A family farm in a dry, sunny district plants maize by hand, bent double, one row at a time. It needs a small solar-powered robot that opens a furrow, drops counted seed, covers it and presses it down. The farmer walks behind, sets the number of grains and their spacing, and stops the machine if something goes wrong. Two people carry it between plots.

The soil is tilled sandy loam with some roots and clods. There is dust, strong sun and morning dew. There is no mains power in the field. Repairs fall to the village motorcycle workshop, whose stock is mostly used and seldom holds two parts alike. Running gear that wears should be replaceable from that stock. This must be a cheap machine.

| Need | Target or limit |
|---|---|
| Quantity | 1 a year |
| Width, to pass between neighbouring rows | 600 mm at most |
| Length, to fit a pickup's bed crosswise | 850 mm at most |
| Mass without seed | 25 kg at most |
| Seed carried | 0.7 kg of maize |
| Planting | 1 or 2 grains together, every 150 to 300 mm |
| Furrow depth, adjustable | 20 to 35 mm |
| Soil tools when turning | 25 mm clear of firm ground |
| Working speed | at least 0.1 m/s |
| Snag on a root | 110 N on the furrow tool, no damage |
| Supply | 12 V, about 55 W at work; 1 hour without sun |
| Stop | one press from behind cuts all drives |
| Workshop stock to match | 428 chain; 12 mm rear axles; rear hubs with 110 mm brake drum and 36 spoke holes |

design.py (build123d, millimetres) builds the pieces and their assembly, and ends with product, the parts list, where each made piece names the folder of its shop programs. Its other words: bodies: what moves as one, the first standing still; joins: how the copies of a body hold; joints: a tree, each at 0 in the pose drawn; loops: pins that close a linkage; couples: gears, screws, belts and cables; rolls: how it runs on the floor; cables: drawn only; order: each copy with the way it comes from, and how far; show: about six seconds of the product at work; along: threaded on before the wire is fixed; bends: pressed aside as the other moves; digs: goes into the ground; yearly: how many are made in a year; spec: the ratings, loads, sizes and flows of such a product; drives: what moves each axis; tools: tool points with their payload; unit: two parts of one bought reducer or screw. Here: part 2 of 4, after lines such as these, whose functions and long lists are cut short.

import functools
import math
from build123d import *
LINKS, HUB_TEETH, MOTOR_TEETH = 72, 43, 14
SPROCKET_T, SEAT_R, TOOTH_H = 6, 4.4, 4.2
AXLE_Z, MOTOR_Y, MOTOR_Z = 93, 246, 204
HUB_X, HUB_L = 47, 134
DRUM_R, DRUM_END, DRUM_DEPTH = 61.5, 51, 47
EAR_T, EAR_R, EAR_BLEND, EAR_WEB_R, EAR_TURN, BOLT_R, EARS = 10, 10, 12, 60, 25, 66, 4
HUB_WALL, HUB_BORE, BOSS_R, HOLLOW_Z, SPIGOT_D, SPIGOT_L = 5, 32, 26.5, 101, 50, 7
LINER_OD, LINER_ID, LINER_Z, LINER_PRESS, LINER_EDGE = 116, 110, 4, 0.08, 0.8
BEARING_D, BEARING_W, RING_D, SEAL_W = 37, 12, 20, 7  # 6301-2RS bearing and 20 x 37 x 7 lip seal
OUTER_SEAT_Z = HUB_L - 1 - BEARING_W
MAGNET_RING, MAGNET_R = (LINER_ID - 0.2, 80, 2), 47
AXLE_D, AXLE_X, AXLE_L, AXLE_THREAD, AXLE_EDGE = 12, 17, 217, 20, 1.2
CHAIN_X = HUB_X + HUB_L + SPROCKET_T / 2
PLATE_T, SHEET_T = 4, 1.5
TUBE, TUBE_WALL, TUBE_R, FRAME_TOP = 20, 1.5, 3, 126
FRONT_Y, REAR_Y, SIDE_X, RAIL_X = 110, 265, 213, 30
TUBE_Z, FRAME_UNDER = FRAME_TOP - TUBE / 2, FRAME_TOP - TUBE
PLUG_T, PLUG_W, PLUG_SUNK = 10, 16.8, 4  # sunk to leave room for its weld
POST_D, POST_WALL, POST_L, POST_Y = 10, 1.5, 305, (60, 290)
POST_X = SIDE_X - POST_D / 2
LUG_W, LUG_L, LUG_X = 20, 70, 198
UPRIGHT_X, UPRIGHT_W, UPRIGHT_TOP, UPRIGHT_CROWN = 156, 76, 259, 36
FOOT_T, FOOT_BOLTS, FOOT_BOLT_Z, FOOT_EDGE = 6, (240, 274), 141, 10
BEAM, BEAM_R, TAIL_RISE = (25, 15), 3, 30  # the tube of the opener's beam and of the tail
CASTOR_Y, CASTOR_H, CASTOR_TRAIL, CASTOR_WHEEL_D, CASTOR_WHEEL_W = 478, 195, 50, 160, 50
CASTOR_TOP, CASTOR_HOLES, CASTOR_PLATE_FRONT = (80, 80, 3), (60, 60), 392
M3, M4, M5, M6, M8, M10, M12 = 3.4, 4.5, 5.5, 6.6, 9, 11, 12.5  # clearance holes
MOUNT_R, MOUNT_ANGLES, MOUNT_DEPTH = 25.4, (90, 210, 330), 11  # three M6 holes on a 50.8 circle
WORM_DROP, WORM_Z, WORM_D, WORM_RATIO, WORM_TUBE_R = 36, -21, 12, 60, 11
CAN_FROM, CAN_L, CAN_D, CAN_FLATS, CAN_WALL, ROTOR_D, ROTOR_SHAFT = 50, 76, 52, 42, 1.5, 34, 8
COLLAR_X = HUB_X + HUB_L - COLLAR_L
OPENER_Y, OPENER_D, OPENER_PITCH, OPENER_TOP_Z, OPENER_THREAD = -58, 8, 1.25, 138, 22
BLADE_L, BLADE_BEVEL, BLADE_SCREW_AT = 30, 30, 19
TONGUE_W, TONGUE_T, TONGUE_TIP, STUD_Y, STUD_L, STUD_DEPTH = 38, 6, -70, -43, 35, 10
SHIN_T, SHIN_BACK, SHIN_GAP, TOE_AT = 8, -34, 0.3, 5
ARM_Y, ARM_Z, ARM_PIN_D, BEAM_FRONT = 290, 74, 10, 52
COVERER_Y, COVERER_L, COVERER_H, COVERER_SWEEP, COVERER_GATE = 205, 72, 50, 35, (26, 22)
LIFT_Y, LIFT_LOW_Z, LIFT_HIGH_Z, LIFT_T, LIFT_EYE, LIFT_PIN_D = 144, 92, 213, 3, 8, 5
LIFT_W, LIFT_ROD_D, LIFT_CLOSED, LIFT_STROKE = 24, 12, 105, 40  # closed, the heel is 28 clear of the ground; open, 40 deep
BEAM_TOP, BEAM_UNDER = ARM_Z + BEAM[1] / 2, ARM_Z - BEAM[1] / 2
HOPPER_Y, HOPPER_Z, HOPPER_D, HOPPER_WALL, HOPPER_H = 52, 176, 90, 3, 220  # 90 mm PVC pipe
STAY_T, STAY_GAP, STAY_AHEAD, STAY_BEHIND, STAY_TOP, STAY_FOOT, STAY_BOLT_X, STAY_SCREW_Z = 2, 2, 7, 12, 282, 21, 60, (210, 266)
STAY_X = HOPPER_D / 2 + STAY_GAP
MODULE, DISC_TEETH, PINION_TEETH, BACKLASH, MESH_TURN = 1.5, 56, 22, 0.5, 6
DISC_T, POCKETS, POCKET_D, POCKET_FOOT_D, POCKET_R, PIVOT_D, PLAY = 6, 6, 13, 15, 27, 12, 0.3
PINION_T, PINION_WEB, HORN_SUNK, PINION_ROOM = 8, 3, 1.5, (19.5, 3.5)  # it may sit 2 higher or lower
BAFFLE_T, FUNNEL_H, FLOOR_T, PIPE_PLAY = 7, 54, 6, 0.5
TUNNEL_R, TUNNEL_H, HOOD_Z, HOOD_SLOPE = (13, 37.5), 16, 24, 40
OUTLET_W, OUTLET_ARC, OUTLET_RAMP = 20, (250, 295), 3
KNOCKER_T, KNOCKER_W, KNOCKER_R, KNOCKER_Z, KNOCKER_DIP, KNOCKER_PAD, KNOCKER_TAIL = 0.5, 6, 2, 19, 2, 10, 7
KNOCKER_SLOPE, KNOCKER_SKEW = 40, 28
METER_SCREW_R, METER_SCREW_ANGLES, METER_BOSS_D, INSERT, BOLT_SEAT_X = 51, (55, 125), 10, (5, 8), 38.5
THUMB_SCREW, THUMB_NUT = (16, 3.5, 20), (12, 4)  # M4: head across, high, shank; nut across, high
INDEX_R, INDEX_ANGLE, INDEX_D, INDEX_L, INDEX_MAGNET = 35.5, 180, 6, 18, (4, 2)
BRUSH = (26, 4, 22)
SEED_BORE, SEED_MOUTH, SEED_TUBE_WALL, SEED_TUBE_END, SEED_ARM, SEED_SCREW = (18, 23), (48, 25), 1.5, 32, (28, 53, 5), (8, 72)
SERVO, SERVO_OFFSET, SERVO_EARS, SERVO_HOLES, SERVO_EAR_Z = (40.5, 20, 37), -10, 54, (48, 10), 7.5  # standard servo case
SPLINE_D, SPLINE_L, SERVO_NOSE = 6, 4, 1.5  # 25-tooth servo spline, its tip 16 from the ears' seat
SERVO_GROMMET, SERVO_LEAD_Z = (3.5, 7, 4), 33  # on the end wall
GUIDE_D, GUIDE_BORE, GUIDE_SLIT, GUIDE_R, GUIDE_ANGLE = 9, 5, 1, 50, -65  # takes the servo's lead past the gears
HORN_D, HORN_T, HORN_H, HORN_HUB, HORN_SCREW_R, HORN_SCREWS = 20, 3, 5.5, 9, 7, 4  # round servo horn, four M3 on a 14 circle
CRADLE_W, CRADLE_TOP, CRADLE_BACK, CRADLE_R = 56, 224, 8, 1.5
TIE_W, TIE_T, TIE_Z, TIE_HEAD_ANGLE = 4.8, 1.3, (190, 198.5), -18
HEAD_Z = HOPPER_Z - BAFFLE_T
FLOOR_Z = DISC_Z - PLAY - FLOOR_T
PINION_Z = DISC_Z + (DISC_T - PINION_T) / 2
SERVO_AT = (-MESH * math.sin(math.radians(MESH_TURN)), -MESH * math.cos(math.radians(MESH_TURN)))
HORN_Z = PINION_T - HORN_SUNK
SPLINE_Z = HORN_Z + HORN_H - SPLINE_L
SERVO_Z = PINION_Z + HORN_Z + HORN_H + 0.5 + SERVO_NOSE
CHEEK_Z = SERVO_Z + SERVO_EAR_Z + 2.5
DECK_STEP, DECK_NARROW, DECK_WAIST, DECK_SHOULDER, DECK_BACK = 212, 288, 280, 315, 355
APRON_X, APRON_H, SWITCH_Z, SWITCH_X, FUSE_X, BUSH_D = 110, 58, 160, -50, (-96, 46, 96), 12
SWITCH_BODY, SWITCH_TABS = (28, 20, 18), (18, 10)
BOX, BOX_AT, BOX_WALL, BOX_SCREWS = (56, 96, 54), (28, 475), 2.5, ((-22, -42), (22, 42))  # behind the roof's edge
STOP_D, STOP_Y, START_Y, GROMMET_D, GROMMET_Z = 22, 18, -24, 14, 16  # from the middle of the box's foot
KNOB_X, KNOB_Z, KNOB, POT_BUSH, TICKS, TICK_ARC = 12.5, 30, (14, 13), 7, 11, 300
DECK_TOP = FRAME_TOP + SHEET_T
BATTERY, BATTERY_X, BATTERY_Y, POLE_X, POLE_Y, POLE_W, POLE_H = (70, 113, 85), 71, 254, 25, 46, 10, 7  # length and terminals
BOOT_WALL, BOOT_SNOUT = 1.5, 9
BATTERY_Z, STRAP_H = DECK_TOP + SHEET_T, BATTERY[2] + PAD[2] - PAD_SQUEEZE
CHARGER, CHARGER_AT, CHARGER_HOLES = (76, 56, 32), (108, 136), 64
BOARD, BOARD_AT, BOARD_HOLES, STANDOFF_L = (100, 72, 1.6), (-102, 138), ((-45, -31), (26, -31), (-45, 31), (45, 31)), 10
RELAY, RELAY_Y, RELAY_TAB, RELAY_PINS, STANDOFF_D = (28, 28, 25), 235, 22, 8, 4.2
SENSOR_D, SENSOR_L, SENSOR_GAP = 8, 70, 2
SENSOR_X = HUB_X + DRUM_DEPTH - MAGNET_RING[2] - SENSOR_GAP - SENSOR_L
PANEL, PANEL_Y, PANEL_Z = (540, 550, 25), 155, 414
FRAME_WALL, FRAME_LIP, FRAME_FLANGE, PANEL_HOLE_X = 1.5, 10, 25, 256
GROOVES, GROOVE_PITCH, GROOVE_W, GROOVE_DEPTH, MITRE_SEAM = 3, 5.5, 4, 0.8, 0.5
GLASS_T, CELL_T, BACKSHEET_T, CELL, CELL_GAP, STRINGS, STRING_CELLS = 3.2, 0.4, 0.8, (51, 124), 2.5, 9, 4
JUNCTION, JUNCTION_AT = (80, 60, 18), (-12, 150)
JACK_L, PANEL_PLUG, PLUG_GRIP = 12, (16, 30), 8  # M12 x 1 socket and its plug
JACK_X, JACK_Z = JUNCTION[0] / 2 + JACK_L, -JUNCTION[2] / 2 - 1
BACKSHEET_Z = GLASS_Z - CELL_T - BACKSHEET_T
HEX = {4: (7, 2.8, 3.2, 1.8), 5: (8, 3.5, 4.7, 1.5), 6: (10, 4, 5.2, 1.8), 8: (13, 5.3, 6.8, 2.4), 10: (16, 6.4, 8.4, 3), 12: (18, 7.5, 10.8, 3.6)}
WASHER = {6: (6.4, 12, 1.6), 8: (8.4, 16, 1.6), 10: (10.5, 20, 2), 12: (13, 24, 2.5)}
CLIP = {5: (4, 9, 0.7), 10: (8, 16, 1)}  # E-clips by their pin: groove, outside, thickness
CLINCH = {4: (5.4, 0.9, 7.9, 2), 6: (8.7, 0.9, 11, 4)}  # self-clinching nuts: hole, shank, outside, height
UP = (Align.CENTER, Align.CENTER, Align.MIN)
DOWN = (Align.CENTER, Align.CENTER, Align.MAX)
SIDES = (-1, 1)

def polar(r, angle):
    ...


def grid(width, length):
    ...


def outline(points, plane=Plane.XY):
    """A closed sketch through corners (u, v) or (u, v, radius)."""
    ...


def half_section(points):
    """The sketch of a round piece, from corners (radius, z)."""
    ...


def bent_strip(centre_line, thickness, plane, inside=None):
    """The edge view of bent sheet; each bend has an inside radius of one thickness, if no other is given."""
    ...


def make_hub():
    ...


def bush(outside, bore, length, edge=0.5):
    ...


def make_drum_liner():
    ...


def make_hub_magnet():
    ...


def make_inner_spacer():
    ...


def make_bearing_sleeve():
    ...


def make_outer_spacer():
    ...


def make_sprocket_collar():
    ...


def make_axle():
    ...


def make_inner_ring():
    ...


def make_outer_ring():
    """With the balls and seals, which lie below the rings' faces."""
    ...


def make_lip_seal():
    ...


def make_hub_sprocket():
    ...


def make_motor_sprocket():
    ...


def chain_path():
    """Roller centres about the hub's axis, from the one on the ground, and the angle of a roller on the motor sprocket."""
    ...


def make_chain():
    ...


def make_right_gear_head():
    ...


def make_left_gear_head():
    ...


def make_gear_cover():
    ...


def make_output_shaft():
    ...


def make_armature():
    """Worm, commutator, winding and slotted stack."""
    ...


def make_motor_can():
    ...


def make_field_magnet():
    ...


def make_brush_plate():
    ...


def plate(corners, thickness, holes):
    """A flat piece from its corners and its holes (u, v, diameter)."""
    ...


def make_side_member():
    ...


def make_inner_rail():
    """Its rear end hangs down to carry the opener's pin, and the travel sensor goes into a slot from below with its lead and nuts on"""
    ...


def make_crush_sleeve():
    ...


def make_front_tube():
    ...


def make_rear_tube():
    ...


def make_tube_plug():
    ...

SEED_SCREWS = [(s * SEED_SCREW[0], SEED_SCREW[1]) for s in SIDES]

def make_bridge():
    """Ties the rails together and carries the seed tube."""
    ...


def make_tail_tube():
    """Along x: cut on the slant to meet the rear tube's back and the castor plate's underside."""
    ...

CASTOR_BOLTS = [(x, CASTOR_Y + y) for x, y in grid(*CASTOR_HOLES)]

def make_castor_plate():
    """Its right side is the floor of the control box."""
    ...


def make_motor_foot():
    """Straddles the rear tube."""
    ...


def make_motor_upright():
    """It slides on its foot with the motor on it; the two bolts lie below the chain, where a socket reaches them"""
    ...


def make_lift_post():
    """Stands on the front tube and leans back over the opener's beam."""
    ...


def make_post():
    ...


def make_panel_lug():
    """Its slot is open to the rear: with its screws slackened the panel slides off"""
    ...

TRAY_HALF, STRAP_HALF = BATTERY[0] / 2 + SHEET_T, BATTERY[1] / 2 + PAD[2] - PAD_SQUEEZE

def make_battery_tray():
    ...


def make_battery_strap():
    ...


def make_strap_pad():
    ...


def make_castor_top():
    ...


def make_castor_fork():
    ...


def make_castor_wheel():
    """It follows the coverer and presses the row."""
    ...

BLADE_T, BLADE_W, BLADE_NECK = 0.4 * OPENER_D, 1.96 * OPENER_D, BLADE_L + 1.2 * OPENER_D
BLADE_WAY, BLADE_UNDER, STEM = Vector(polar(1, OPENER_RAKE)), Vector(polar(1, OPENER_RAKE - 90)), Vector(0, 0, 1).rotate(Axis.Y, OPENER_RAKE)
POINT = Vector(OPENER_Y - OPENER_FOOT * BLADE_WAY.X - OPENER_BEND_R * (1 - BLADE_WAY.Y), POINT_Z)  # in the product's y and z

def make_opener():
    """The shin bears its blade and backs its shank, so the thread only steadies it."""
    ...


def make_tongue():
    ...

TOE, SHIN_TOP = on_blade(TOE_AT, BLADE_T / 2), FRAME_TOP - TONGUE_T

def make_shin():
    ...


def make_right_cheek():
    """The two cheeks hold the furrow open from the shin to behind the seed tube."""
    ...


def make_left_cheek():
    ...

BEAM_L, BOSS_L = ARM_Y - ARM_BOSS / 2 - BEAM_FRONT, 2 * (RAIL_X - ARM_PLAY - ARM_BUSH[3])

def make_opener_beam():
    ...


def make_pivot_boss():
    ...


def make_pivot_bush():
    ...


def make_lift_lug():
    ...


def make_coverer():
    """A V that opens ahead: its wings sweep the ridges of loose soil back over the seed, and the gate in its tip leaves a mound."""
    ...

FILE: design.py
def make_lift_case():
    """Hangs from its eye: gear case, spindle tube and the motor behind it."""
    end = LIFT_CLOSED - LIFT_ROD_D
    with BuildPart() as case:
        with BuildSketch(Plane.XY.offset(-6)):
            with Locations((0, LIFT_W / 2)):
                RectangleRounded(LIFT_W, 2 * LIFT_W, 4)
        extrude(amount=-22)
        with BuildSketch(Plane.XY.offset(-28)):
            RectangleRounded(LIFT_W, LIFT_W, 4)
        extrude(amount=28 - end)
        with Locations((0, LIFT_W, -28)):
            Cylinder(LIFT_W / 2 - 1, 46, align=DOWN)
        with BuildSketch(Plane.YZ):
            with Locations((0, -5)):
                SlotCenterToCenter(10, 13, rotation=90)
        extrude(amount=LIFT_W / 2, both=True)
        with Locations(Plane.YZ):
            Hole(LIFT_PIN_D / 2 + 0.05)
        revolve(half_section([(0, -end), (LIFT_ROD_D / 2 + 0.05, -end), (LIFT_ROD_D / 2 + 0.05, 5 - end), (8.1, 5 - end), (8.1, 11 + LIFT_STROKE - end), (0, 11 + LIFT_STROKE - end)]), mode=Mode.SUBTRACT)
    return case.part


def make_lift_rod():
    nut = LIFT_ROD_D + 5 + LIFT_STROKE
    with BuildPart() as rod:
        revolve(half_section([(0, 3), (LIFT_ROD_D / 2, 3), (LIFT_ROD_D / 2, nut), (8, nut), (8, nut + 6), (0, nut + 6)]))
        with Locations(Plane.YZ):
            Cylinder(LIFT_ROD_D / 2 + 1, LIFT_W)
            Hole(LIFT_PIN_D / 2 + 0.05)
    return rod.part


# ---------------------------------------------------------------- hopper and meter: about the hopper's axis

def make_hopper():
    with BuildPart() as hopper:
        with BuildSketch():
            Circle(HOPPER_D / 2)
            Circle(HOPPER_D / 2 - HOPPER_WALL, mode=Mode.SUBTRACT)
        extrude(amount=HOPPER_H)
        with Locations(Plane.YZ), Locations(*[(0, z - HOPPER_Z) for z in STAY_SCREW_Z]):
            Hole(M4 / 2)
    return hopper.part


STAY_BEND_Z = DECK_TOP + 2 * STAY_T
STAY_EDGE = [(FRONT_Y + TUBE / 2, STAY_BEND_Z + 12, 5), (HOPPER_Y + STAY_BEHIND, HOPPER_Z + 18, 15), (HOPPER_Y + STAY_BEHIND, STAY_TOP, 5), (HOPPER_Y - STAY_AHEAD, STAY_TOP, 2),
             (HOPPER_Y - STAY_AHEAD, HOPPER_Z - 2, 10), (FRONT_Y - TUBE / 2, STAY_BEND_Z + 6, 5)]


def stay_blade(root, holes):
    """The stay's flat part down to z = root. Its slots rise to the front: the hopper lifts out of them and leaves under the roof"""
    with BuildPart() as blade:
        add(plate([(FRONT_Y - TUBE / 2, root), (FRONT_Y + TUBE / 2, root), *STAY_EDGE], STAY_T, holes))
        with BuildSketch():
            with Locations(*[(HOPPER_Y - STAY_AHEAD, z + STAY_AHEAD) for z in STAY_SCREW_Z]):
                SlotCenterToCenter(math.hypot(2 * STAY_AHEAD, 2 * STAY_AHEAD), M4, rotation=-45)
        extrude(amount=STAY_T, mode=Mode.SUBTRACT)
    return blade.part


def make_right_stay():
    """Sketched in the product's y and z; its foot is bent outward."""
    foot = Plane(origin=(FRONT_Y, 0, 0), x_dir=(0, 1, 0), z_dir=(1, 0, 0))
    with BuildPart() as stay:
        add(stay_blade(STAY_BEND_Z, []))
        extrude(bent_strip([(STAY_BEND_Z + 1, STAY_T / 2), (DECK_TOP + STAY_T / 2, STAY_T / 2), (DECK_TOP + STAY_T / 2, STAY_FOOT)], STAY_T, foot), amount=TUBE / 2, both=True)
        with Locations(Plane(origin=(FRONT_Y, DECK_TOP, STAY_BOLT_X - STAY_X), z_dir=(0, 1, 0))):
            Hole(M5 / 2, 2 * STAY_T)
    return stay.part


def make_left_stay():
    with BuildPart() as stay:
        add(mirror(make_right_stay(), Plane.XY, mode=Mode.PRIVATE))
    return stay.part


def gear_outline(teeth):
    """Involute teeth at 20 degrees; one tooth lies on +x."""
    r = MODULE * teeth / 2
    base, root, tip = r * math.cos(math.radians(20)), r - 1.25 * MODULE, r + MODULE
    involute = lambda radius: math.degrees(math.tan(a := math.acos(min(base / radius, 1))) - a)
    half = lambda radius: 90 / teeth - math.degrees(BACKLASH / 4 / r) + involute(r) - involute(radius)
    radii = [root + (tip - root) * k / 4 for k in range(5)]
    with BuildSketch() as sketch:
        with BuildLine():
            for k in range(teeth):
                a = 360 * k / teeth
                Spline(*[polar(q, a - half(q)) for q in radii])
                Line(polar(tip, a - half(tip)), polar(tip, a + half(tip)))
                Spline(*[polar(q, a + half(q)) for q in reversed(radii)])
                Line(polar(root, a + half(root)), polar(root, a + 360 / teeth - half(root)))
        make_face()
    return sketch.sketch


def make_seed_disc():
    """Six pockets, each for one or two grains of maize, which widen downward."""
    with BuildPart() as disc:
        extrude(Rot(0, 0, 270 - MESH_TURN) * gear_outline(DISC_TEETH), amount=DISC_T, dir=(0, 0, 1))
        with Locations((0, 0, DISC_T)):
            CounterSinkHole(PIVOT_D / 2 + PLAY, PIVOT_D / 2 + PLAY + 0.5, counter_sink_angle=90)
            with PolarLocations(POCKET_R, POCKETS, 90):
                CounterSinkHole(POCKET_D / 2, POCKET_D / 2 + 1, counter_sink_angle=90)
        with PolarLocations(POCKET_R, POCKETS, 90):
            Cone(POCKET_FOOT_D / 2, POCKET_D / 2, DISC_T - 1, align=UP, mode=Mode.SUBTRACT)
        with PolarLocations(INDEX_R, POCKETS):
            Cylinder(INDEX_MAGNET[0] / 2 + 0.15, INDEX_MAGNET[1], align=UP, mode=Mode.SUBTRACT)
    return disc.part


def spline_outline():
    with BuildSketch() as sketch:
        Polygon(*[polar(SPLINE_D / 2 - 0.25 * (k % 2), 360 * k / 50) for k in range(50)], align=None)
    return sketch.sketch


def make_servo_pinion():
    with BuildPart() as pinion:
        extrude(gear_outline(PINION_TEETH), amount=PINION_T, dir=(0, 0, 1))
        with Locations((0, 0, PINION_T)):
            CounterBoreHole(M6 / 2, HORN_D / 2 + 0.2, HORN_SUNK)
        Cylinder(HORN_D / 2 + 0.3, HORN_Z - PINION_WEB, align=UP, mode=Mode.SUBTRACT)
        with PolarLocations(HORN_SCREW_R, HORN_SCREWS):
            Hole(M3 / 2)
    return pinion.part


def make_servo_horn():
    with BuildPart() as horn:
        Cylinder(HORN_D / 2, HORN_T, align=UP)
        Cylinder(HORN_HUB / 2, HORN_H, align=UP)
        extrude(Pos(0, 0, HORN_H) * spline_outline(), amount=SPLINE_L, dir=(0, 0, -1), mode=Mode.SUBTRACT)
        Hole(M3 / 2)
        with PolarLocations(HORN_SCREW_R, HORN_SCREWS):
            Hole(1.5)
    return horn.part


HORN_HOLES = [polar(HORN_SCREW_R, 360 * k / HORN_SCREWS) for k in range(HORN_SCREWS)]
BRUSH_AT = [(s * sum(TUNNEL_R) / 2, BRUSH[1] / 2) for s in SIDES]
KNOCKER_PLACE = Location((0, -POCKET_R, KNOCKER_Z), -KNOCKER_SKEW)
KNOCKER_DROP = KNOCKER_Z + PLAY + KNOCKER_DIP - KNOCKER_T + (KNOCKER_R + KNOCKER_T / 2) * (1 / math.cos(math.radians(KNOCKER_SLOPE)) - 1)
KNOCKER_RUN = KNOCKER_DROP / math.tan(math.radians(KNOCKER_SLOPE))
KNOCKER_SCREW = -KNOCKER_RUN - KNOCKER_PAD + KNOCKER_W / 2
METER_SCREWS = [(0, 0), *[polar(METER_SCREW_R, a) for a in METER_SCREW_ANGLES]]
INSERT_AT = [(0, 0, 2), *[(*p, 0) for p in METER_SCREWS[1:]]]
SERVO_MIDDLE = (SERVO_AT[0] + SERVO_OFFSET, SERVO_AT[1])
SERVO_SCREWS = [(SERVO_MIDDLE[0] + x, SERVO_MIDDLE[1] + y) for x, y in grid(*SERVO_HOLES)]


def meter_outline():
    with BuildSketch() as sketch:
        Circle(HOPPER_D / 2 - 0.5)
        with PolarLocations(METER_SCREW_R - METER_BOSS_D / 2, 2, METER_SCREW_ANGLES[0], METER_SCREW_ANGLES[1] - METER_SCREW_ANGLES[0], endpoint=True):
            SlotCenterToCenter(METER_BOSS_D, METER_BOSS_D)
    return sketch.sketch


def make_meter_floor():
    """The disc's pivot, the long outlet with a ramp at its far end, and the index switch's seat."""
    gap = DISC_T + 2 * PLAY
    with BuildPart() as floor:
        extrude(meter_outline(), amount=FLOOR_T)
        with Locations((0, 0, FLOOR_T)):
            Cylinder(PIVOT_D / 2, gap + 2, align=UP)
            chamfer(floor.edges().sort_by(Axis.Z)[-1], 0.5)
            with Locations(*METER_SCREWS[1:]):
                Cylinder(METER_BOSS_D / 2, gap, align=UP)
        with BuildSketch():
            SlotArc(CenterArc((0, 0), POCKET_R, OUTLET_ARC[0], OUTLET_ARC[1] - OUTLET_ARC[0], mode=Mode.PRIVATE), OUTLET_W)
            with Locations(SERVO_AT):
                Circle(PINION_ROOM[0])
        extrude(amount=FLOOR_T, mode=Mode.SUBTRACT)
        with Locations((*polar(POCKET_R, OUTLET_ARC[1]), FLOOR_T)):
            Cone(OUTLET_W / 2 - 1, OUTLET_W / 2 + OUTLET_RAMP + 1, OUTLET_RAMP + 1, align=DOWN, mode=Mode.SUBTRACT)
        with Locations(polar(INDEX_R, INDEX_ANGLE)):
            Cylinder(INDEX_D / 2 + 2.5, 6, align=DOWN)
            with Locations((0, 0, FLOOR_T - 1)):
                Cylinder(INDEX_D / 2 + 0.2, INDEX_L, align=DOWN, mode=Mode.SUBTRACT)
        with Locations(*METER_SCREWS):
            Hole(M4 / 2)
    return floor.part


def make_meter_head():
    """The hood and funnel inside the hopper, and the servo's cradle in front of it."""
    spigot, rim = HOPPER_D / 2 - HOPPER_WALL - PIPE_PLAY, BAFFLE_T + FUNNEL_H
    back, top, (near, far) = SERVO_MIDDLE[1] + SERVO[1] / 2 + 0.2, CRADLE_TOP - HEAD_Z, TUNNEL_R
    # the inlet is open over the whole width of the pockets' track, from one brush round to the other
    with BuildPart() as inlet:
        revolve(half_section([(near, 0), (far, 0), (far, rim - 10), (spigot - 1.8, rim), (0, rim), (0, TUNNEL_H + near), (near, TUNNEL_H)]))
        hood = BRUSH[1] - (rim - HOOD_Z) / math.tan(math.radians(HOOD_SLOPE))
        extrude(outline([(BRUSH[1], 0), (spigot, 0), (spigot, rim), (hood, rim), (BRUSH[1], HOOD_Z)], Plane.YZ), amount=spigot, both=True, mode=Mode.INTERSECT)
    with BuildPart() as head:
        with BuildSketch(Plane.XY.offset(CHEEK_Z - HEAD_Z)):
            with Locations((SERVO_MIDDLE[0], SERVO_MIDDLE[1] + CRADLE_BACK / 2)):
                RectangleRounded(CRADLE_W, SERVO[1] + CRADLE_BACK, CRADLE_R)
        extrude(amount=CRADLE_TOP - CHEEK_Z)
        with Locations((*SERVO_MIDDLE, 0)):
            Box(SERVO[0] + 0.5, SERVO[1] + 0.4, top, align=UP, mode=Mode.SUBTRACT)
        with Locations((SERVO_MIDDLE[0], SERVO_MIDDLE[1] + SERVO_GROMMET[1] / 2 + 1, SERVO_Z + SERVO_LEAD_Z - HEAD_Z)):  # way for the servo's lead
            Box(CRADLE_W, SERVO[1], SERVO_GROMMET[2] + 3, align=(Align.MIN, Align.MAX, Align.CENTER), mode=Mode.SUBTRACT)
        with Locations((SERVO_MIDDLE[0], back)):
            Box(SERVO[0], CRADLE_BACK - 0.5, top - 4, align=(Align.CENTER, Align.MIN, Align.MIN))
            Box(SERVO[0], 28, BAFFLE_T, align=(Align.CENTER, Align.MIN, Align.MIN))
        with Locations(*METER_SCREWS[1:]):
            Cylinder(METER_BOSS_D / 2, INSERT[1] + 4, align=UP)
        with Locations((0, 0, BAFFLE_T)):
            Cylinder(HOPPER_D / 2 + 0.2, top, align=UP, mode=Mode.SUBTRACT)
        extrude(meter_outline(), amount=BAFFLE_T)
        with PolarLocations(GUIDE_R, 1, GUIDE_ANGLE):  # the lead's cores are pressed into the guide through its slit, one at a time
            Box(GUIDE_D, GUIDE_D, BAFFLE_T, align=(Align.MAX, Align.CENTER, Align.MIN))
            with Locations((0, 0, BAFFLE_T)):
                Cylinder(GUIDE_D / 2, HOPPER_Z - FLOOR_Z, align=DOWN)
                Cylinder(GUIDE_BORE / 2, HOPPER_Z - FLOOR_Z, align=DOWN, mode=Mode.SUBTRACT)
                Box(GUIDE_D, GUIDE_SLIT, HOPPER_Z - FLOOR_Z, align=(Align.MIN, Align.CENTER, Align.MAX), mode=Mode.SUBTRACT)
        revolve(half_section([(0, BAFFLE_T), (spigot, BAFFLE_T), (spigot, rim - 1), (spigot - 0.6, rim), (0, rim)]))
        add(inlet.part, mode=Mode.SUBTRACT)
        # a grain that stands proud bends the brush and rides through this tunnel, which has no end to wedge it
        revolve(half_section([(near, 0), (far, 0), (far, TUNNEL_H, 2), (near, TUNNEL_H, 2)]), mode=Mode.SUBTRACT)
        with Locations(*[(x, y - 0.2) for x, y in BRUSH_AT]):
            Box(BRUSH[0] + 0.4, BRUSH[1] + 0.4, BRUSH[2] - PLAY, align=UP, mode=Mode.SUBTRACT)
        with Locations(KNOCKER_PLACE):
            with Locations((-KNOCKER_RUN - KNOCKER_PAD - 0.3, 0)):
                Box(KNOCKER_RUN + KNOCKER_PAD, KNOCKER_W + 0.6, KNOCKER_Z, align=(Align.MIN, Align.CENTER, Align.MAX), mode=Mode.SUBTRACT)
            with Locations((KNOCKER_SCREW, 0)):
                Cylinder(0.85, 7, align=UP, mode=Mode.SUBTRACT)
        with Locations(SERVO_AT):
            Cylinder(*PINION_ROOM, align=UP, mode=Mode.SUBTRACT)
        Cylinder(PIVOT_D / 2 + 0.2, 2, align=UP, mode=Mode.SUBTRACT)
        with Locations(*INSERT_AT):
            Cylinder(INSERT[0] / 2, INSERT[1] + 1, align=UP, mode=Mode.SUBTRACT)
        with Locations(*[(*p, CHEEK_Z - HEAD_Z) for p in SERVO_SCREWS]):
            Cylinder(1.15, 9, align=UP, mode=Mode.SUBTRACT)
        for s in SIDES:  # the heads of the two bolts are captive
            with BuildSketch(seat := Plane(origin=(s * BOLT_SEAT_X, 0, STAY_SCREW_Z[0] - HEAD_Z), x_dir=(0, 1, 0), z_dir=(-s, 0, 0))):
                RegularPolygon(HEX[4][0] / 2 + 0.2, 6, major_radius=False)
            extrude(amount=4, mode=Mode.SUBTRACT)
            with Locations(seat):
                Hole(M4 / 2, HOPPER_WALL + 2)
    return head.part


def make_seed_brush():
    with BuildPart() as brush:
        Box(*BRUSH, align=UP)
    return brush.part


KNOCKER_LINE = [(-KNOCKER_RUN - KNOCKER_PAD, -KNOCKER_T / 2), (-KNOCKER_RUN, -KNOCKER_T / 2), (0, -KNOCKER_T / 2 - KNOCKER_DROP),
                (polar(KNOCKER_TAIL, KNOCKER_SLOPE)[0], polar(KNOCKER_TAIL, KNOCKER_SLOPE)[1] - KNOCKER_T / 2 - KNOCKER_DROP)]


def make_knocker():
    """A leaf spring that rides on the disc and drops into each pocket over the outlet."""
    with BuildPart() as leaf:
        extrude(bent_strip(KNOCKER_LINE, KNOCKER_T, Plane.XZ, KNOCKER_R), amount=KNOCKER_W / 2, both=True)
        with Locations((KNOCKER_SCREW, 0)):
            Hole(1.2, 2 * KNOCKER_T)
    return leaf.part


def make_seed_tube():
    """Its funnel stands free under the outlet, its arm lies on the bridge, and it ends between the opener's cheeks."""
    neck, mouth = FRAME_TOP + SEED_ARM[2], FLOOR_Z - 1
    with BuildPart() as tube:
        with BuildSketch(Plane.XY.offset(FRAME_TOP)):
            with Locations((0, -POCKET_R)):
                RectangleRounded(*SEED_ARM[:2], 5, align=(Align.CENTER, Align.MIN))
        extrude(amount=SEED_ARM[2])
        for wall, mode in ((SEED_TUBE_WALL, Mode.ADD), (0, Mode.SUBTRACT)):
            with BuildSketch(Plane(origin=(0, -POCKET_R, neck))) as throat:
                RectangleRounded(SEED_BORE[0] + 2 * wall, SEED_BORE[1] + 2 * wall, 8 + wall)
            with BuildSketch(Plane(origin=(0, 1 - POCKET_R, mouth))):
                RectangleRounded(SEED_MOUTH[0] + 2 * wall, SEED_MOUTH[1] + 2 * wall, 8 + wall)
            loft(mode=mode)
            extrude(throat.sketch, amount=SEED_TUBE_END - neck, mode=mode)
        with Locations(*[(x, y - HOPPER_Y, neck) for x, y in SEED_SCREWS]):
            Hole(M4 / 2, SEED_ARM[2])
    return tube.part


def make_servo():
    """Output downward; z = 0 is the case's lower face."""
    with BuildPart() as servo:
        with BuildSketch():
            with Locations((SERVO_OFFSET, 0)):
                RectangleRounded(*SERVO[:2], 1.5)
        extrude(amount=SERVO[2])
        chamfer(servo.faces().sort_by(Axis.Z)[-1].edges(), 1)
        with BuildSketch(Plane.XY.offset(SERVO_EAR_Z)):
            with Locations((SERVO_OFFSET, 0)):
                RectangleRounded(SERVO_EARS, SERVO[1] - 1, 1.5)
                with Locations(*grid(*SERVO_HOLES)):
                    Circle(M3 / 2, mode=Mode.SUBTRACT)
        extrude(amount=CHEEK_Z - SERVO_Z - SERVO_EAR_Z)
        Cylinder(6.5, SERVO_NOSE, align=DOWN)
        with Locations((SERVO_OFFSET + SERVO[0] / 2, 0, SERVO_LEAD_Z)):
            Box(*SERVO_GROMMET, align=(Align.MIN, Align.CENTER, Align.CENTER))
        Cylinder(SPLINE_D / 2 + 0.05, 20, mode=Mode.SUBTRACT)
        with Locations((0, 0, 7)):
            Cylinder(7.1, 3.2, align=UP, mode=Mode.SUBTRACT)
    return servo.part


def make_servo_output():
    """z = 0 is the spline's tip."""
    reach = SERVO_Z - PINION_Z - SPLINE_Z
    with BuildPart() as output:
        extrude(spline_outline(), amount=SPLINE_L + 0.3)
        revolve(half_section([(0, SPLINE_L + 0.3), (SPLINE_D / 2, SPLINE_L + 0.3), (SPLINE_D / 2, reach + 7.1), (7, reach + 7.1), (7, reach + 10.1), (0, reach + 10.1)]))
        Cylinder(1.5, 7, align=UP, mode=Mode.SUBTRACT)
    return output.part


def wrap(circles):
    """The outline of a band pulled tight round circles (x, y, radius), counter-clockwise."""
    runs = []
    for a, b in zip(circles, circles[1:] + circles[:1]):
        way = math.degrees(math.atan2(b[1] - a[1], b[0] - a[0]) - math.acos((a[2] - b[2]) / math.dist(a[:2], b[:2])))
        runs.append([Vector(c[:2]) + Vector(polar(c[2], way)) for c in (a, b)])
    with BuildSketch() as sketch:
        with BuildLine():
            for (start, end), (after, _) in zip(runs, runs[1:] + runs[:1]):
                TangentArc(end, after, tangent=Line(start, end) % 1)
        make_face()
    return sketch.sketch


def make_cable_tie():
    nose = SERVO_MIDDLE[1] - SERVO[1] / 2 + CRADLE_R
    tight = [*[(SERVO_MIDDLE[0] + s * (CRADLE_W / 2 - CRADLE_R), nose, CRADLE_R) for s in SIDES], (0, 0, HOPPER_D / 2)]
    with BuildPart() as tie:
        extrude(wrap([(x, y, r + TIE_T) for x, y, r in tight]), amount=TIE_W, dir=(0, 0, 1))
        with Locations((0, 0, TIE_W / 2)), PolarLocations(HOPPER_D / 2 + 2.5, 1, TIE_HEAD_ANGLE):
            Box(5, 7, TIE_W + 2.4)
        extrude(Pos(0, 0, -2) * wrap(tight), amount=TIE_W + 4, dir=(0, 0, 1), mode=Mode.SUBTRACT)
    return tie.part


# ---------------------------------------------------------------- solar panel

def make_panel_frame():
    w, l, h = PANEL
    with BuildPart() as frame:
        Box(w, l, h, align=UP)
        for inset, z0, z1 in ((FRAME_FLANGE, 0, h), (FRAME_LIP, FRAME_WALL, h), (FRAME_WALL, FRAME_WALL, BACKSHEET_Z - FRAME_WALL), (FRAME_WALL + 1, BACKSHEET_Z, h - FRAME_WALL)):
            with Locations((0, 0, z0)):
                Box(w - 2 * inset, l - 2 * inset, z1 - z0, align=UP, mode=Mode.SUBTRACT)
        for plane, width, length in ((Plane.XZ, w, l), (Plane.YZ, l, w)):
            with BuildSketch(plane):
                with Locations((0, h / 2)), GridLocations(width, GROOVE_PITCH, 2, GROOVES):
                    Polygon((GROOVE_DEPTH, 0), (0, GROOVE_W / 2), (-GROOVE_DEPTH, 0), (0, -GROOVE_W / 2), align=None)
            extrude(amount=length / 2, both=True, mode=Mode.SUBTRACT)
        with Locations(*[Location((x, y, h), math.copysign(45, x * y)) for x, y in grid(w, l)]):  # seams of the mitred corners
            Box(3 * FRAME_LIP, MITRE_SEAM, MITRE_SEAM, align=DOWN, mode=Mode.SUBTRACT)
            Box(2 * MITRE_SEAM, MITRE_SEAM, h, align=DOWN, mode=Mode.SUBTRACT)
        with Locations(*[(s * PANEL_HOLE_X, y - PANEL_Y) for s in SIDES for y in POST_Y]):
            Hole(CLINCH[6][0] / 2, 2 * FRAME_WALL)
    return frame.part


def pane(thickness):
    with BuildPart() as sheet:
        Box(PANEL[0] - 2 * FRAME_WALL - 5, PANEL[1] - 2 * FRAME_WALL - 5, thickness, align=UP)
    return sheet.part


def make_panel_glass():
    return pane(GLASS_T)


def make_backsheet():
    return pane(BACKSHEET_T)


def make_cell_string():
    with BuildPart() as string:
        with BuildSketch():
            with GridLocations(0, CELL[1] + CELL_GAP, 1, STRING_CELLS):
                Rectangle(*CELL)
            with GridLocations(CELL[0] / 2, 0, 2, 1):
                Rectangle(1.5, CELL[1] * STRING_CELLS)
        extrude(amount=CELL_T)
    return string.part


def make_junction_box():
    with BuildPart() as box:
        with BuildSketch():
            RectangleRounded(*JUNCTION[:2], 5)
        extrude(amount=-JUNCTION[2])
        with Locations(Plane.YZ.offset(JUNCTION[0] / 2)), Locations((0, JACK_Z)):
            Cylinder(BUSH_D / 2, JACK_L, align=UP)
    return box.part


def make_panel_plug():
    r, length = PANEL_PLUG[0] / 2, PANEL_PLUG[1]
    with BuildPart() as plug:
        revolve(half_section([(BUSH_D / 2, 0), (r, 0, 0.5), (r, length - 12), (r - 4, length), (0, length), (0, PLUG_GRIP), (BUSH_D / 2, PLUG_GRIP)]))
    return plug.part


# ---------------------------------------------------------------- electrics

def make_control_board():
    with BuildPart() as board:
        with BuildSketch():
            Rectangle(*BOARD[:2])
            with Locations(*BOARD_HOLES):
                Circle(1.6, mode=Mode.SUBTRACT)
        extrude(amount=BOARD[2])
    return board.part


def make_battery():
    w, l, h = BATTERY
    with BuildPart() as battery:
        with BuildSketch():
            RectangleRounded(w - 1, l - 1, 4)
        extrude(amount=h - 12)
        with BuildSketch(Plane.XY.offset(h - 12)):
            RectangleRounded(w, l, 4.5)
        extrude(amount=12)
        fillet(battery.faces().sort_by(Axis.Z)[-1].edges(), 2.5)
        with Locations(*[(s * POLE_X, POLE_Y, h) for s in SIDES]):
            Box(POLE_W, POLE_W, POLE_H, align=UP)
    return battery.part


def make_terminal_boot():
    """Its snout is open to the rear, for the leads."""
    with BuildPart() as boot:
        with Locations((0, -POLE_W / 2 - BOOT_WALL)):
            Box(POLE_W + 2 * BOOT_WALL, POLE_W + BOOT_WALL + BOOT_SNOUT, POLE_H + BOOT_WALL, align=(Align.CENTER, Align.MIN, Align.MIN))
        fillet(boot.faces().sort_by(Axis.Z)[-1].edges().sort_by(Axis.Y)[:3], BOOT_WALL)
        Box(POLE_W, POLE_W, POLE_H, align=UP, mode=Mode.SUBTRACT)
        Box(POLE_W - 1, POLE_W + BOOT_SNOUT, POLE_H - 1, align=(Align.CENTER, Align.MIN, Align.MIN), mode=Mode.SUBTRACT)
    return boot.part


CHARGER_TERMINALS = dict(zip(("load -", "load +", "battery +", "battery -", "panel +", "panel -"), (9 * (k - 2.5) for k in range(6))))


def make_charge_controller():
    w, l, h = CHARGER
    with BuildPart() as case:
        with BuildSketch():
            RectangleRounded(w, l, 3)
        extrude(amount=h)
        fillet(case.faces().sort_by(Axis.Z)[-1].edges(), 1.5)
        with Locations(*[(s * CHARGER_HOLES / 2, 0, h) for s in SIDES]):
            CounterBoreHole(M4 / 2, 4.5, h - 4)
        with Locations((0, l / 2, 12)):  # terminal strip
            Box(56, 8, 14)
    return case.part


def make_relay():
    with BuildPart() as relay:
        Box(*RELAY, align=UP)
        with BuildSketch():
            with Locations((0, -RELAY_TAB / 2)):
                SlotCenterToCenter(RELAY_TAB, 14, rotation=90)
            with Locations((0, -RELAY_TAB)):
                Circle(M4 / 2, mode=Mode.SUBTRACT)
        extrude(amount=3)
        with Locations((0, 0, RELAY[2])), PolarLocations(RELAY_PINS, 4):
            Box(0.8, 6.3, 11, align=UP)
    return relay.part


def make_main_switch():
    """z = 0 is the apron's inner face."""
    with BuildPart() as switch:
        Box(*SWITCH_BODY, align=DOWN)
        revolve(half_section([(0, 0), (BUSH_D / 2, 0), (BUSH_D / 2, 11), (2, 11), (3, 28, 2), (0, 28)]))
        with Locations(*[(*p, -SWITCH_BODY[2]) for p in grid(*SWITCH_TABS)]):
            Box(0.8, 6.3, 8, align=DOWN)
    return switch.part


def make_fuse_holder():
    """z = 0 is the apron's outer face."""
    with BuildPart() as holder:
        revolve(half_section([(0, -26), (5.5, -26), (5.5, -12), (BUSH_D / 2, -12), (BUSH_D / 2, 0), (8.5, 0), (8.5, 3), (7, 3), (7, 13, 1.5), (0, 13)]))
        with Locations((-3.5, 0, -26), (3.5, 0, -26)):
            Box(0.8, 4.8, 7, align=DOWN)
    return holder.part


KNOB_PLACES = [Plane(origin=(s * KNOB_X, BOX[1] / 2, KNOB_Z), x_dir=(-1, 0, 0), z_dir=(0, 1, 0)).location for s in SIDES]
GROMMET_PLACE = Plane(origin=(0, -BOX[1] / 2, GROMMET_Z), z_dir=(0, 1, 0)).location


def make_control_box():
    """Stop and start on top, dose and spacing at the back, each with its scale."""
    w, l, h = BOX
    with BuildPart() as box:
        with BuildSketch():
            RectangleRounded(w, l, 5)
        extrude(amount=h)
        fillet(box.faces().sort_by(Axis.Z)[-1].edges(), 3)
        with BuildSketch():
            RectangleRounded(w - 2 * BOX_WALL, l - 2 * BOX_WALL, 5 - BOX_WALL)
        extrude(amount=h - BOX_WALL, mode=Mode.SUBTRACT)
        with Locations(*BOX_SCREWS):
            Cylinder(4.5, 13, align=UP)
            Cylinder(1.4, 11, align=UP, mode=Mode.SUBTRACT)
        for y, d in ((STOP_Y, STOP_D), (START_Y, BUSH_D)):
            with Locations((0, y, h)):
                Hole(d / 2 + 0.2, BOX_WALL)
        with Locations(GROMMET_PLACE):
            Cylinder(GROMMET_D / 2, BOX_WALL, align=UP, mode=Mode.SUBTRACT)
        with Locations(*KNOB_PLACES):
            Hole(POT_BUSH / 2 + 0.2, BOX_WALL)
            with PolarLocations(KNOB[0] / 2 + 2.2, TICKS, 90 - TICK_ARC / 2, TICK_ARC, endpoint=True):
                Box(2.4, 0.8, 0.6, align=DOWN, mode=Mode.SUBTRACT)
    return box.part


def make_start_button():
    """z = 0 is the box's outer face."""
    with BuildPart() as button:
        revolve(half_section([(0, -16), (5, -16), (5, -11), (BUSH_D / 2, -11), (BUSH_D / 2, 0), (8.5, 0), (8.5, 5), (7, 5), (7, 2), (5, 2), (5, 4.5, 1), (0, 4.5)]))
        with Locations((-2.5, 0, -16), (2.5, 0, -16)):
            Box(0.5, 2.8, 5, align=DOWN)
    return button.part


def make_potentiometer():
    """z = 0 is the box's outer face."""
    with BuildPart() as pot:
        revolve(half_section([(0, -BOX_WALL - 9), (8.5, -BOX_WALL - 9), (8.5, -BOX_WALL), (POT_BUSH / 2, -BOX_WALL), (POT_BUSH / 2, 4), (3, 4), (3, 12), (2.5, 12.5), (0, 12.5)]))
        with Locations((0, -10, -BOX_WALL - 3)):
            Box(14, 6, 1.5)
    return pot.part


def make_potentiometer_nut():
    with BuildPart() as nut:
        add(hexagon(10, 2))
        Hole(POT_BUSH / 2)
    return nut.part

def make_knob():
    """With a groove for a pointer."""
    r, h = KNOB[0] / 2, KNOB[1]
    with BuildPart() as knob:
        revolve(half_section([(6, 0), (r, 0), (r - 0.5, h, 1), (0, h), (0, h - 1.5), (3, h - 1.5), (3, 4), (6, 4)]))
        with Locations((0, r, h)):
            Box(0.8, 2 * r - 2, 0.5, align=DOWN, mode=Mode.SUBTRACT)
    return knob.part


def make_stop_button():
    """22 mm mushroom button; z = 0 is the box's outer face."""
    with BuildPart() as button:
        revolve(half_section([(0, -30), (10, -30), (10, -14), (STOP_D / 2, -14), (STOP_D / 2, 0), (14.5, 0), (14.5, 8), (9, 8), (9, 15), (20, 15), (20, 26, 8), (0, 28)]))
        with Locations((-5, 0, -30), (5, 0, -30)):
            Box(0.8, 4.8, 7, align=DOWN)
    return button.part


def make_ring_nut():
    return bush(29, STOP_D, 6)


def make_travel_sensor():
    with BuildPart() as sensor:
        Cylinder(SENSOR_D / 2, SENSOR_L, align=UP)
    return sensor.part


def make_index_switch():
    with BuildPart() as switch:
        Cylinder(INDEX_D / 2, INDEX_L, align=DOWN)
    return switch.part


def make_grommet():
    r = GROMMET_D / 2
    with BuildPart() as grommet:
        revolve(half_section([(r - 2, -2), (r + 2, -2, 1), (r + 2, 0), (r, 0), (r, BOX_WALL), (r + 2, BOX_WALL), (r + 2, BOX_WALL + 2, 1), (r - 2, BOX_WALL + 2)]))
    return grommet.part


# ---------------------------------------------------------------- standard parts

def hexagon(flats, height):
    r, corner = flats / 2, flats / math.sqrt(3)
    with BuildPart() as head:
        with BuildSketch():
            RegularPolygon(r, 6, major_radius=False)
        extrude(amount=height)
        revolve(half_section([(0, 0), (r - 0.1, 0), (corner + 0.1, flats / 14), (corner + 0.1, height - flats / 14), (r - 0.1, height), (0, height)]), mode=Mode.INTERSECT)
    return head.part


def make_hex_bolt(d, length):
    with BuildPart() as bolt:
        add(hexagon(*HEX[d][:2]))
        revolve(half_section([(0, 0), (0, -length), (d / 2 - 0.6, -length), (d / 2, 0.6 - length), (d / 2, 0)]))
    return bolt.part


def make_nut(d, lock=False, height=None):
    flats, _, plain, collar = HEX[d]
    with BuildPart() as nut:
        add(hexagon(flats, height or plain))
        if lock:
            with Locations((0, 0, plain)):
                Cone(0.47 * flats, 0.4 * flats, collar, align=UP)
        Hole(d / 2)
    return nut.part


def make_washer(d):
    bore, outside, thickness = WASHER[d]
    return bush(outside, bore, thickness, edge=0)


def make_screw(d, length, head_d, head_h, pointed=False):
    """A pan or button head screw."""
    tip = (0.1 * d, 0.8 * d) if pointed else (0.38 * d, 0.12 * d)
    with BuildPart() as screw:
        revolve(half_section([(0, -length), (tip[0], -length), (d / 2, tip[1] - length), (d / 2, 0), (head_d / 2, 0), (head_d / 2, head_h, 0.7 * head_h), (0, head_h)]))
        with BuildSketch(Plane.XY.offset(head_h)):
            RegularPolygon(0.3 * d, 6, major_radius=False)
        extrude(amount=-0.6 * head_h, mode=Mode.SUBTRACT)
    return screw.part


def make_blade_screw():
    """M4 x 12, countersunk."""
    with BuildPart() as screw:
        revolve(half_section([(0, -12), (1.6, -12), (2, -11.6), (2, -2.48), (4.48, 0), (0, 0)]))
        with BuildSketch():
            RegularPolygon(1.25, 6, major_radius=False)
        extrude(amount=-1.5, mode=Mode.SUBTRACT)
    return screw.part


def make_stud():
    with BuildPart() as stud:
        Cylinder(2.5, STUD_L, align=DOWN)
        chamfer(stud.edges().filter_by(GeomType.CIRCLE), 0.6)
    return stud.part


def knurled(d, height):
    with BuildPart() as head:
        Cylinder(d / 2, height, align=UP)
        with PolarLocations(d / 2, 18):
            Cylinder(0.5, height, align=UP, mode=Mode.SUBTRACT)
    return head.part


def make_thumb_screw():
    with BuildPart() as screw:
        add(knurled(*THUMB_SCREW[:2]))
        revolve(half_section([(0, 0), (0, -THUMB_SCREW[2]), (1.5, -THUMB_SCREW[2]), (2, 0.5 - THUMB_SCREW[2]), (2, 0)]))
    return screw.part


def make_thumb_nut():
    with BuildPart() as nut:
        add(knurled(*THUMB_NUT))
        Hole(2)
    return nut.part


def make_insert():
    with BuildPart() as insert:
        Cylinder(INSERT[0] / 2, INSERT[1], align=DOWN)
        Hole(2)
    return insert.part


def make_clevis_pin(d, grip):
    """Its head stands on z = 0, and its groove begins at z = -grip."""
    groove, _, clip = CLIP[d]
    r, far, end = d / 2, grip + clip + 0.05, grip + clip + 0.3 * d + 1
    with BuildPart() as pin:
        revolve(half_section([(0, 0.3 * d), (0.8 * d, 0.3 * d, 0.5), (0.8 * d, 0), (r, 0), (r, -grip), (groove / 2, -grip), (groove / 2, -far), (r, -far), (r, 0.1 * d - end), (0.4 * d, -end), (0, -end)]))
    return pin.part


def make_clip(d):
    groove, outside, thickness = CLIP[d]
    with BuildPart() as clip:
        with BuildSketch():
            Circle(outside / 2)
            Circle(groove / 2, mode=Mode.SUBTRACT)
            Rectangle(outside, 0.82 * groove, align=(Align.MIN, Align.CENTER), mode=Mode.SUBTRACT)
        extrude(amount=thickness)
    return clip.part


def make_clinch_nut(d):
    hole, shank, outside, height = CLINCH[d]
    with BuildPart() as nut:
        revolve(half_section([(d / 2, -shank), (hole / 2, -shank), (hole / 2, 0), (outside / 2, 0), (outside / 2, height), (d / 2, height)]))
    return nut.part


def make_standoff():
    return bush(STANDOFF_D, 3, STANDOFF_L, edge=0)


def make_magnet(d, thickness):
    with BuildPart() as magnet:
        Cylinder(d / 2, thickness, align=UP)
        chamfer(magnet.edges().filter_by(GeomType.CIRCLE), 0.2)
    return magnet.part


# ---------------------------------------------------------------- places

def outward(side, x, y=0, z=AXLE_Z):
    """On that side, with the piece's z pointing away from the centre line and its y up."""
    return Plane(origin=(side * x, y, z), x_dir=(0, side, 0), z_dir=(side, 0, 0)).location


def inward(side, x, y=0, z=AXLE_Z):
    return outward(side, x, y, z) * Rot(0, 180, 0)


def standing(side, x, thickness=PLATE_T):
    """An upright frame plate whose inner face lies x from the centre line."""
    return Plane.YZ.offset(x if side > 0 else -x - thickness).location


def hanging(x, y, z):
    return Location((x, y, z), (180, 0, 0))


def on_sprocket(side):
    return outward(side, HUB_X + HUB_L) * Rot(0, 0, 6 * 360 / HUB_TEETH if side < 0 else 0)


def on_hub(side, z=0):
    return on_sprocket(side) * Pos(0, 0, z - HUB_L) * Rot(0, 0, -EAR_TURN)


def on_ears(z):
    return [on_hub(s, z) * Rot(0, 0, EAR_TURN + 360 * k / EARS) * Pos(BOLT_R, 0) for s in SIDES for k in range(EARS)]


def on_output(side, x):
    return outward(side, x, MOTOR_Y, MOTOR_Z) * Rot(0, 0, side * (chain_path()[1] + 90))


def on_worm(side, along=0):
    return Plane(origin=(side * (UPRIGHT_X + WORM_Z), MOTOR_Y + along, MOTOR_Z - WORM_DROP), x_dir=(1, 0, 0), z_dir=(0, 1, 0)).location


def on_mounts(x):
    return [outward(s, x, MOTOR_Y, MOTOR_Z) * Pos(polar(MOUNT_R, a)) for s in SIDES for a in MOUNT_ANGLES]


def on_feet(x):
    return [outward(s, x, y, FOOT_BOLT_Z) for s in SIDES for y in FOOT_BOLTS]


def on_apron(x, inside=False):
    return Plane(origin=(x, DECK_BACK - SHEET_T * inside, SWITCH_Z), x_dir=(1, 0, 0), z_dir=(0, 1, 0)).location


METER, FLIP = Pos(0, HOPPER_Y), Rot(180, 0, 0)
OPENER_PLACE = Plane(origin=(0, POINT.X, POINT.Y), x_dir=(0, BLADE_WAY.X, BLADE_WAY.Y), z_dir=(0, -BLADE_UNDER.X, -BLADE_UNDER.Y)).location
TAIL_PLACE = Plane(origin=(0, REAR_Y + TUBE / 2, TUBE_Z), x_dir=(0, *polar(1, TAIL_RISE)), z_dir=(0, *polar(1, TAIL_RISE + 90))).location
PINION_PLACE = METER * Location((*SERVO_AT, PINION_Z), 90 - MESH_TURN + 180 / PINION_TEETH)
KNOCKER_SEAT = METER * Pos(0, 0, HEAD_Z) * KNOCKER_PLACE
BOX_PLACE = Location((*BOX_AT, CASTOR_H + PLATE_T))
ARM_GRIP, LIFT_GRIP = 2 * (RAIL_X + PLATE_T) + 0.3, BEAM[0] + 2 * LIFT_T + 0.3
POLES = [(s * BATTERY_X + e * POLE_X, BATTERY_Y + POLE_Y, BATTERY_Z + BATTERY[2]) for s in SIDES for e in SIDES]
TUBE_ENDS = [(s, y) for s in SIDES for y in (FRONT_Y, REAR_Y)]
POSTS = [(s, y) for s in SIDES for y in POST_Y]
PAD_PLACES = [Location((0, 0, STRAP_H)), *[Location((0, e * STRAP_HALF, BATTERY[2] / 2), (-90 * e, 0, 0)) for e in SIDES]]

if __name__ == "__main__":
    hub, liner, hub_sprocket, motor_sprocket, chain, axle = make_hub(), make_drum_liner(), make_hub_sprocket(), make_motor_sprocket(), make_chain(), make_axle()
    inner_ring, outer_ring, seal = make_inner_ring(), make_outer_ring(), make_lip_seal()
    inner_spacer, sleeve, outer_spacer, collar = make_inner_spacer(), make_bearing_sleeve(), make_outer_spacer(), make_sprocket_collar()
    cover, output, armature, can, field, brushes = make_gear_cover(), make_output_shaft(), make_armature(), make_motor_can(), make_field_magnet(), make_brush_plate()
    side_member, rail, plug, upright, post, lug = make_side_member(), make_inner_rail(), make_tube_plug(), make_motor_upright(), make_post(), make_panel_lug()
    battery, tray, strap, tie, string, sensor = make_battery(), make_battery_tray(), make_battery_strap(), make_cable_tie(), make_cell_string(), make_travel_sensor()
    washer = {d: make_washer(d) for d in WASHER}
    lock_nut = {d: make_nut(d, lock=True) for d in (5, 6, 8)}
    axle_nut, sensor_nut, switch_nut, hopper_nut = make_nut(12), make_nut(8, height=4), make_nut(12, height=6), make_nut(4, height=STAY_GAP)
    sprocket_bolt, frame_bolt, motor_bolt, upright_bolt = make_hex_bolt(8, 30), make_hex_bolt(10, 20), make_hex_bolt(6, 16), make_hex_bolt(6, 12)
    m6_screw, m5_screw, m4_screw, m3_screw = make_screw(6, 16, 10.5, 3.3), make_screw(5, 30, 9.5, 2.75), make_screw(4, 10, 8, 3.1), make_screw(3, 6, 5.6, 2.4)
    stay_screw, hopper_screw, box_screw, servo_screw = make_hex_bolt(4, 16), make_hex_bolt(4, 10), make_screw(3.5, 13, 6.6, 2.9, True), make_screw(2.9, 9.5, 5.5, 2.4, True)
    hub_magnet, disc_magnet, clinch, standoff = make_hub_magnet(), make_magnet(*INDEX_MAGNET), make_clinch_nut(4), make_standoff()
    panel_screw, panel_nut, short_m4_screw = make_screw(6, 12, 10.5, 3.3), make_clinch_nut(6), make_screw(4, 8, 8, 3.1)
    thumb_screw, thumb_nut, insert, brush, crush_sleeve, pad = make_thumb_screw(), make_thumb_nut(), make_insert(), make_seed_brush(), make_crush_sleeve(), make_strap_pad()
    foot, lift_post, lift_lug, pivot_bush, lift_pin, lift_clip = make_motor_foot(), make_lift_post(), make_lift_lug(), make_pivot_bush(), make_clevis_pin(LIFT_PIN_D, LIFT_GRIP), make_clip(LIFT_PIN_D)
    boot, fuse, pot, pot_nut, knob = make_terminal_boot(), make_fuse_holder(), make_potentiometer(), make_potentiometer_nut(), make_knob()
    seats = [(s, z) for s in SIDES for z in (DRUM_DEPTH, OUTER_SEAT_Z)]
    sprocket_face, side_face, lift_face = HUB_X + HUB_L + SPROCKET_T, SIDE_X + PLATE_T, BEAM[0] / 2 + LIFT_T

    assembly = Compound(children=[
        Location((0, FRONT_Y, TUBE_Z)) * make_front_tube(),  # Front tube-1
        Location((0, REAR_Y, TUBE_Z)) * make_rear_tube(),  # Rear tube-1
        *[inward(s, SIDE_X - PLUG_SUNK, y, TUBE_Z) * plug for s, y in TUBE_ENDS],  # Tube plug
        *[standing(s, RAIL_X) * rail for s in SIDES],  # Inner rail
        *[standing(s, UPRIGHT_X - FOOT_T, FOOT_T) * foot for s in SIDES],  # Motor foot
        *[standing(s, BEAM[0] / 2, LIFT_T) * lift_post for s in SIDES],  # Lift post
        Location((0, 0, FRAME_TOP - PLATE_T)) * make_bridge(),  # Bridge-1
        TAIL_PLACE * make_tail_tube(),  # Tail tube-1
        Location((0, 0, CASTOR_H)) * make_castor_plate(),  # Castor plate-1
        *[standing(s, SIDE_X) * side_member for s in SIDES],  # Side member
        *[Location((s * POST_X, y, PANEL_Z - PLATE_T - POST_L)) * post for s, y in POSTS],  # Post
        *[Location((s * LUG_X, y, PANEL_Z - PLATE_T * (s > 0)), (0, 90 - 90 * s, 0)) * lug for s, y in POSTS],  # Panel lug
        *[outward(s, side_face, y, TUBE_Z) * washer[10] for s, y in TUBE_ENDS],  # Frame washer
        *[outward(s, side_face + WASHER[10][2], y, TUBE_Z) * frame_bolt for s, y in TUBE_ENDS],  # Frame bolt

        *[on_hub(s) * hub for s in SIDES],  # Hub
        *[on_hub(s, LINER_Z) * liner for s in SIDES],  # Drum liner
        *[on_hub(s, DRUM_DEPTH - MAGNET_RING[2]) * hub_magnet for s in SIDES],  # Hub magnet
        *[on_hub(s, z) * outer_ring for s, z in seats],  # Bearing outer ring
        *[on_hub(s, z) * inner_ring for s, z in seats],  # Bearing inner ring
        *[on_hub(s, DRUM_DEPTH + BEARING_W) * sleeve for s in SIDES],  # Bearing sleeve
        *[on_hub(s, HUB_L + SPIGOT_L - SEAL_W) * seal for s in SIDES],  # Lip seal
        *[on_sprocket(s) * hub_sprocket for s in SIDES],  # Hub sprocket
        *[place * sprocket_bolt for place in on_ears(HUB_L + SPROCKET_T)],  # Sprocket bolt
        *[place * FLIP * washer[8] for place in on_ears(HUB_L - EAR_T)],  # Sprocket washer
        *[place * FLIP * lock_nut[8] for place in on_ears(HUB_L - EAR_T - WASHER[8][2])],  # Sprocket nut
        *[outward(s, AXLE_X) * axle for s in SIDES],  # Axle
        *[outward(s, RAIL_X + PLATE_T) * inner_spacer for s in SIDES],  # Inner spacer
        *[inward(s, SIDE_X) * outer_spacer for s in SIDES],  # Outer spacer
        *[outward(s, side_face) * washer[12] for s in SIDES],  # Axle washer
        *[place * axle_nut for s in SIDES for place in (inward(s, RAIL_X), outward(s, side_face + WASHER[12][2]))],  # Axle nut
        *[outward(s, SENSOR_X, MAGNET_R) * sensor for s in SIDES],  # Travel sensor
        *[place * sensor_nut for s in SIDES for place in (inward(s, RAIL_X, MAGNET_R), outward(s, RAIL_X + PLATE_T, MAGNET_R))],  # Sensor nut

        *[standing(s, UPRIGHT_X) * upright for s in SIDES],  # Motor upright
        *[place * washer[6] for place in on_feet(UPRIGHT_X + PLATE_T)],  # Upright washer
        *[place * upright_bolt for place in on_feet(UPRIGHT_X + PLATE_T + WASHER[6][2])],  # Upright bolt
        outward(-1, UPRIGHT_X, MOTOR_Y, MOTOR_Z) * make_left_gear_head(),  # Left gear head-1
        outward(1, UPRIGHT_X, MOTOR_Y, MOTOR_Z) * make_right_gear_head(),  # Right gear head-1
        *[outward(s, UPRIGHT_X, MOTOR_Y, MOTOR_Z) * cover for s in SIDES],  # Gear cover
        *[on_output(s, UPRIGHT_X) * output for s in SIDES],  # Output shaft
        *[on_worm(s) * armature for s in SIDES],  # Armature
        *[on_worm(s, CAN_FROM) * can for s in SIDES],  # Motor can
        *[on_worm(s, CAN_FROM + 22) * Rot(0, 0, a) * field for s in SIDES for a in (0, 180)],  # Field magnet
        *[on_worm(s, CAN_FROM) * brushes for s in SIDES],  # Brush plate
        *[place * washer[6] for place in on_mounts(UPRIGHT_X + PLATE_T)],  # Motor washer
        *[place * motor_bolt for place in on_mounts(UPRIGHT_X + PLATE_T + WASHER[6][2])],  # Motor bolt
        *[on_output(s, COLLAR_X) * collar for s in SIDES],  # Sprocket collar
        *[on_output(s, HUB_X + HUB_L) * motor_sprocket for s in SIDES],  # Motor sprocket
        *[on_output(s, sprocket_face) * washer[8] for s in SIDES],  # Shaft washer
        *[on_output(s, sprocket_face + WASHER[8][2]) * lock_nut[8] for s in SIDES],  # Shaft nut
        *[outward(1, s * CHAIN_X) * chain for s in SIDES],  # Chain

        Location((0, CASTOR_Y, CASTOR_H)) * make_castor_top(),  # Castor top-1
        Location((0, CASTOR_Y, CASTOR_H)) * make_castor_fork(),  # Castor fork-1
        outward(1, 0, CASTOR_Y + CASTOR_TRAIL, CASTOR_WHEEL_D / 2) * make_castor_wheel(),  # Castor wheel-1
        *[Location((x, y, CASTOR_H + PLATE_T)) * m6_screw for x, y in CASTOR_BOLTS],  # Castor screw
        *[hanging(x, y, CASTOR_H - CASTOR_TOP[2]) * lock_nut[6] for x, y in CASTOR_BOLTS],  # Castor nut

        Location((0, BEAM_FRONT, ARM_Z), 90) * make_opener_beam(),  # Opener beam-1
        outward(1, -BOSS_L / 2, ARM_Y, ARM_Z) * make_pivot_boss(),  # Pivot boss-1
        *[standing(s, BEAM[0] / 2, LIFT_T) * lift_lug for s in SIDES],  # Lift lug
        Location((0, COVERER_Y, BEAM_UNDER)) * make_coverer(),  # Coverer-1
        Plane.YZ.offset(-BEAM[0] / 2).location * make_left_cheek(),  # Left cheek-1
        Plane.YZ.offset(BEAM[0] / 2).location * make_right_cheek(),  # Right cheek-1
        standing(1, -SHIN_T / 2) * make_shin(),  # Shin-1
        OPENER_PLACE * make_opener(),  # Opener-1
        OPENER_PLACE * Pos(BLADE_SCREW_AT, 0, BLADE_T / 2) * make_blade_screw(),  # Blade screw-1
        Location((0, 0, SHIN_TOP)) * make_tongue(),  # Tongue-1
        Location((0, OPENER_Y, FRAME_TOP)) * make_nut(8),  # Opener nut-1
        Location((0, STUD_Y, SHIN_TOP - STUD_DEPTH + STUD_L)) * make_stud(),  # Tongue stud-1
        Location((0, STUD_Y, FRAME_TOP)) * lock_nut[5],  # Tongue nut-1
        *[outward(s, BOSS_L / 2, ARM_Y, ARM_Z) * pivot_bush for s in SIDES],  # Pivot bush
        outward(-1, RAIL_X + PLATE_T, ARM_Y, ARM_Z) * make_clevis_pin(ARM_PIN_D, ARM_GRIP),  # Pivot pin-1
        outward(1, ARM_GRIP - RAIL_X - PLATE_T, ARM_Y, ARM_Z) * Rot(0, 0, 180) * make_clip(ARM_PIN_D),  # Pivot clip-1
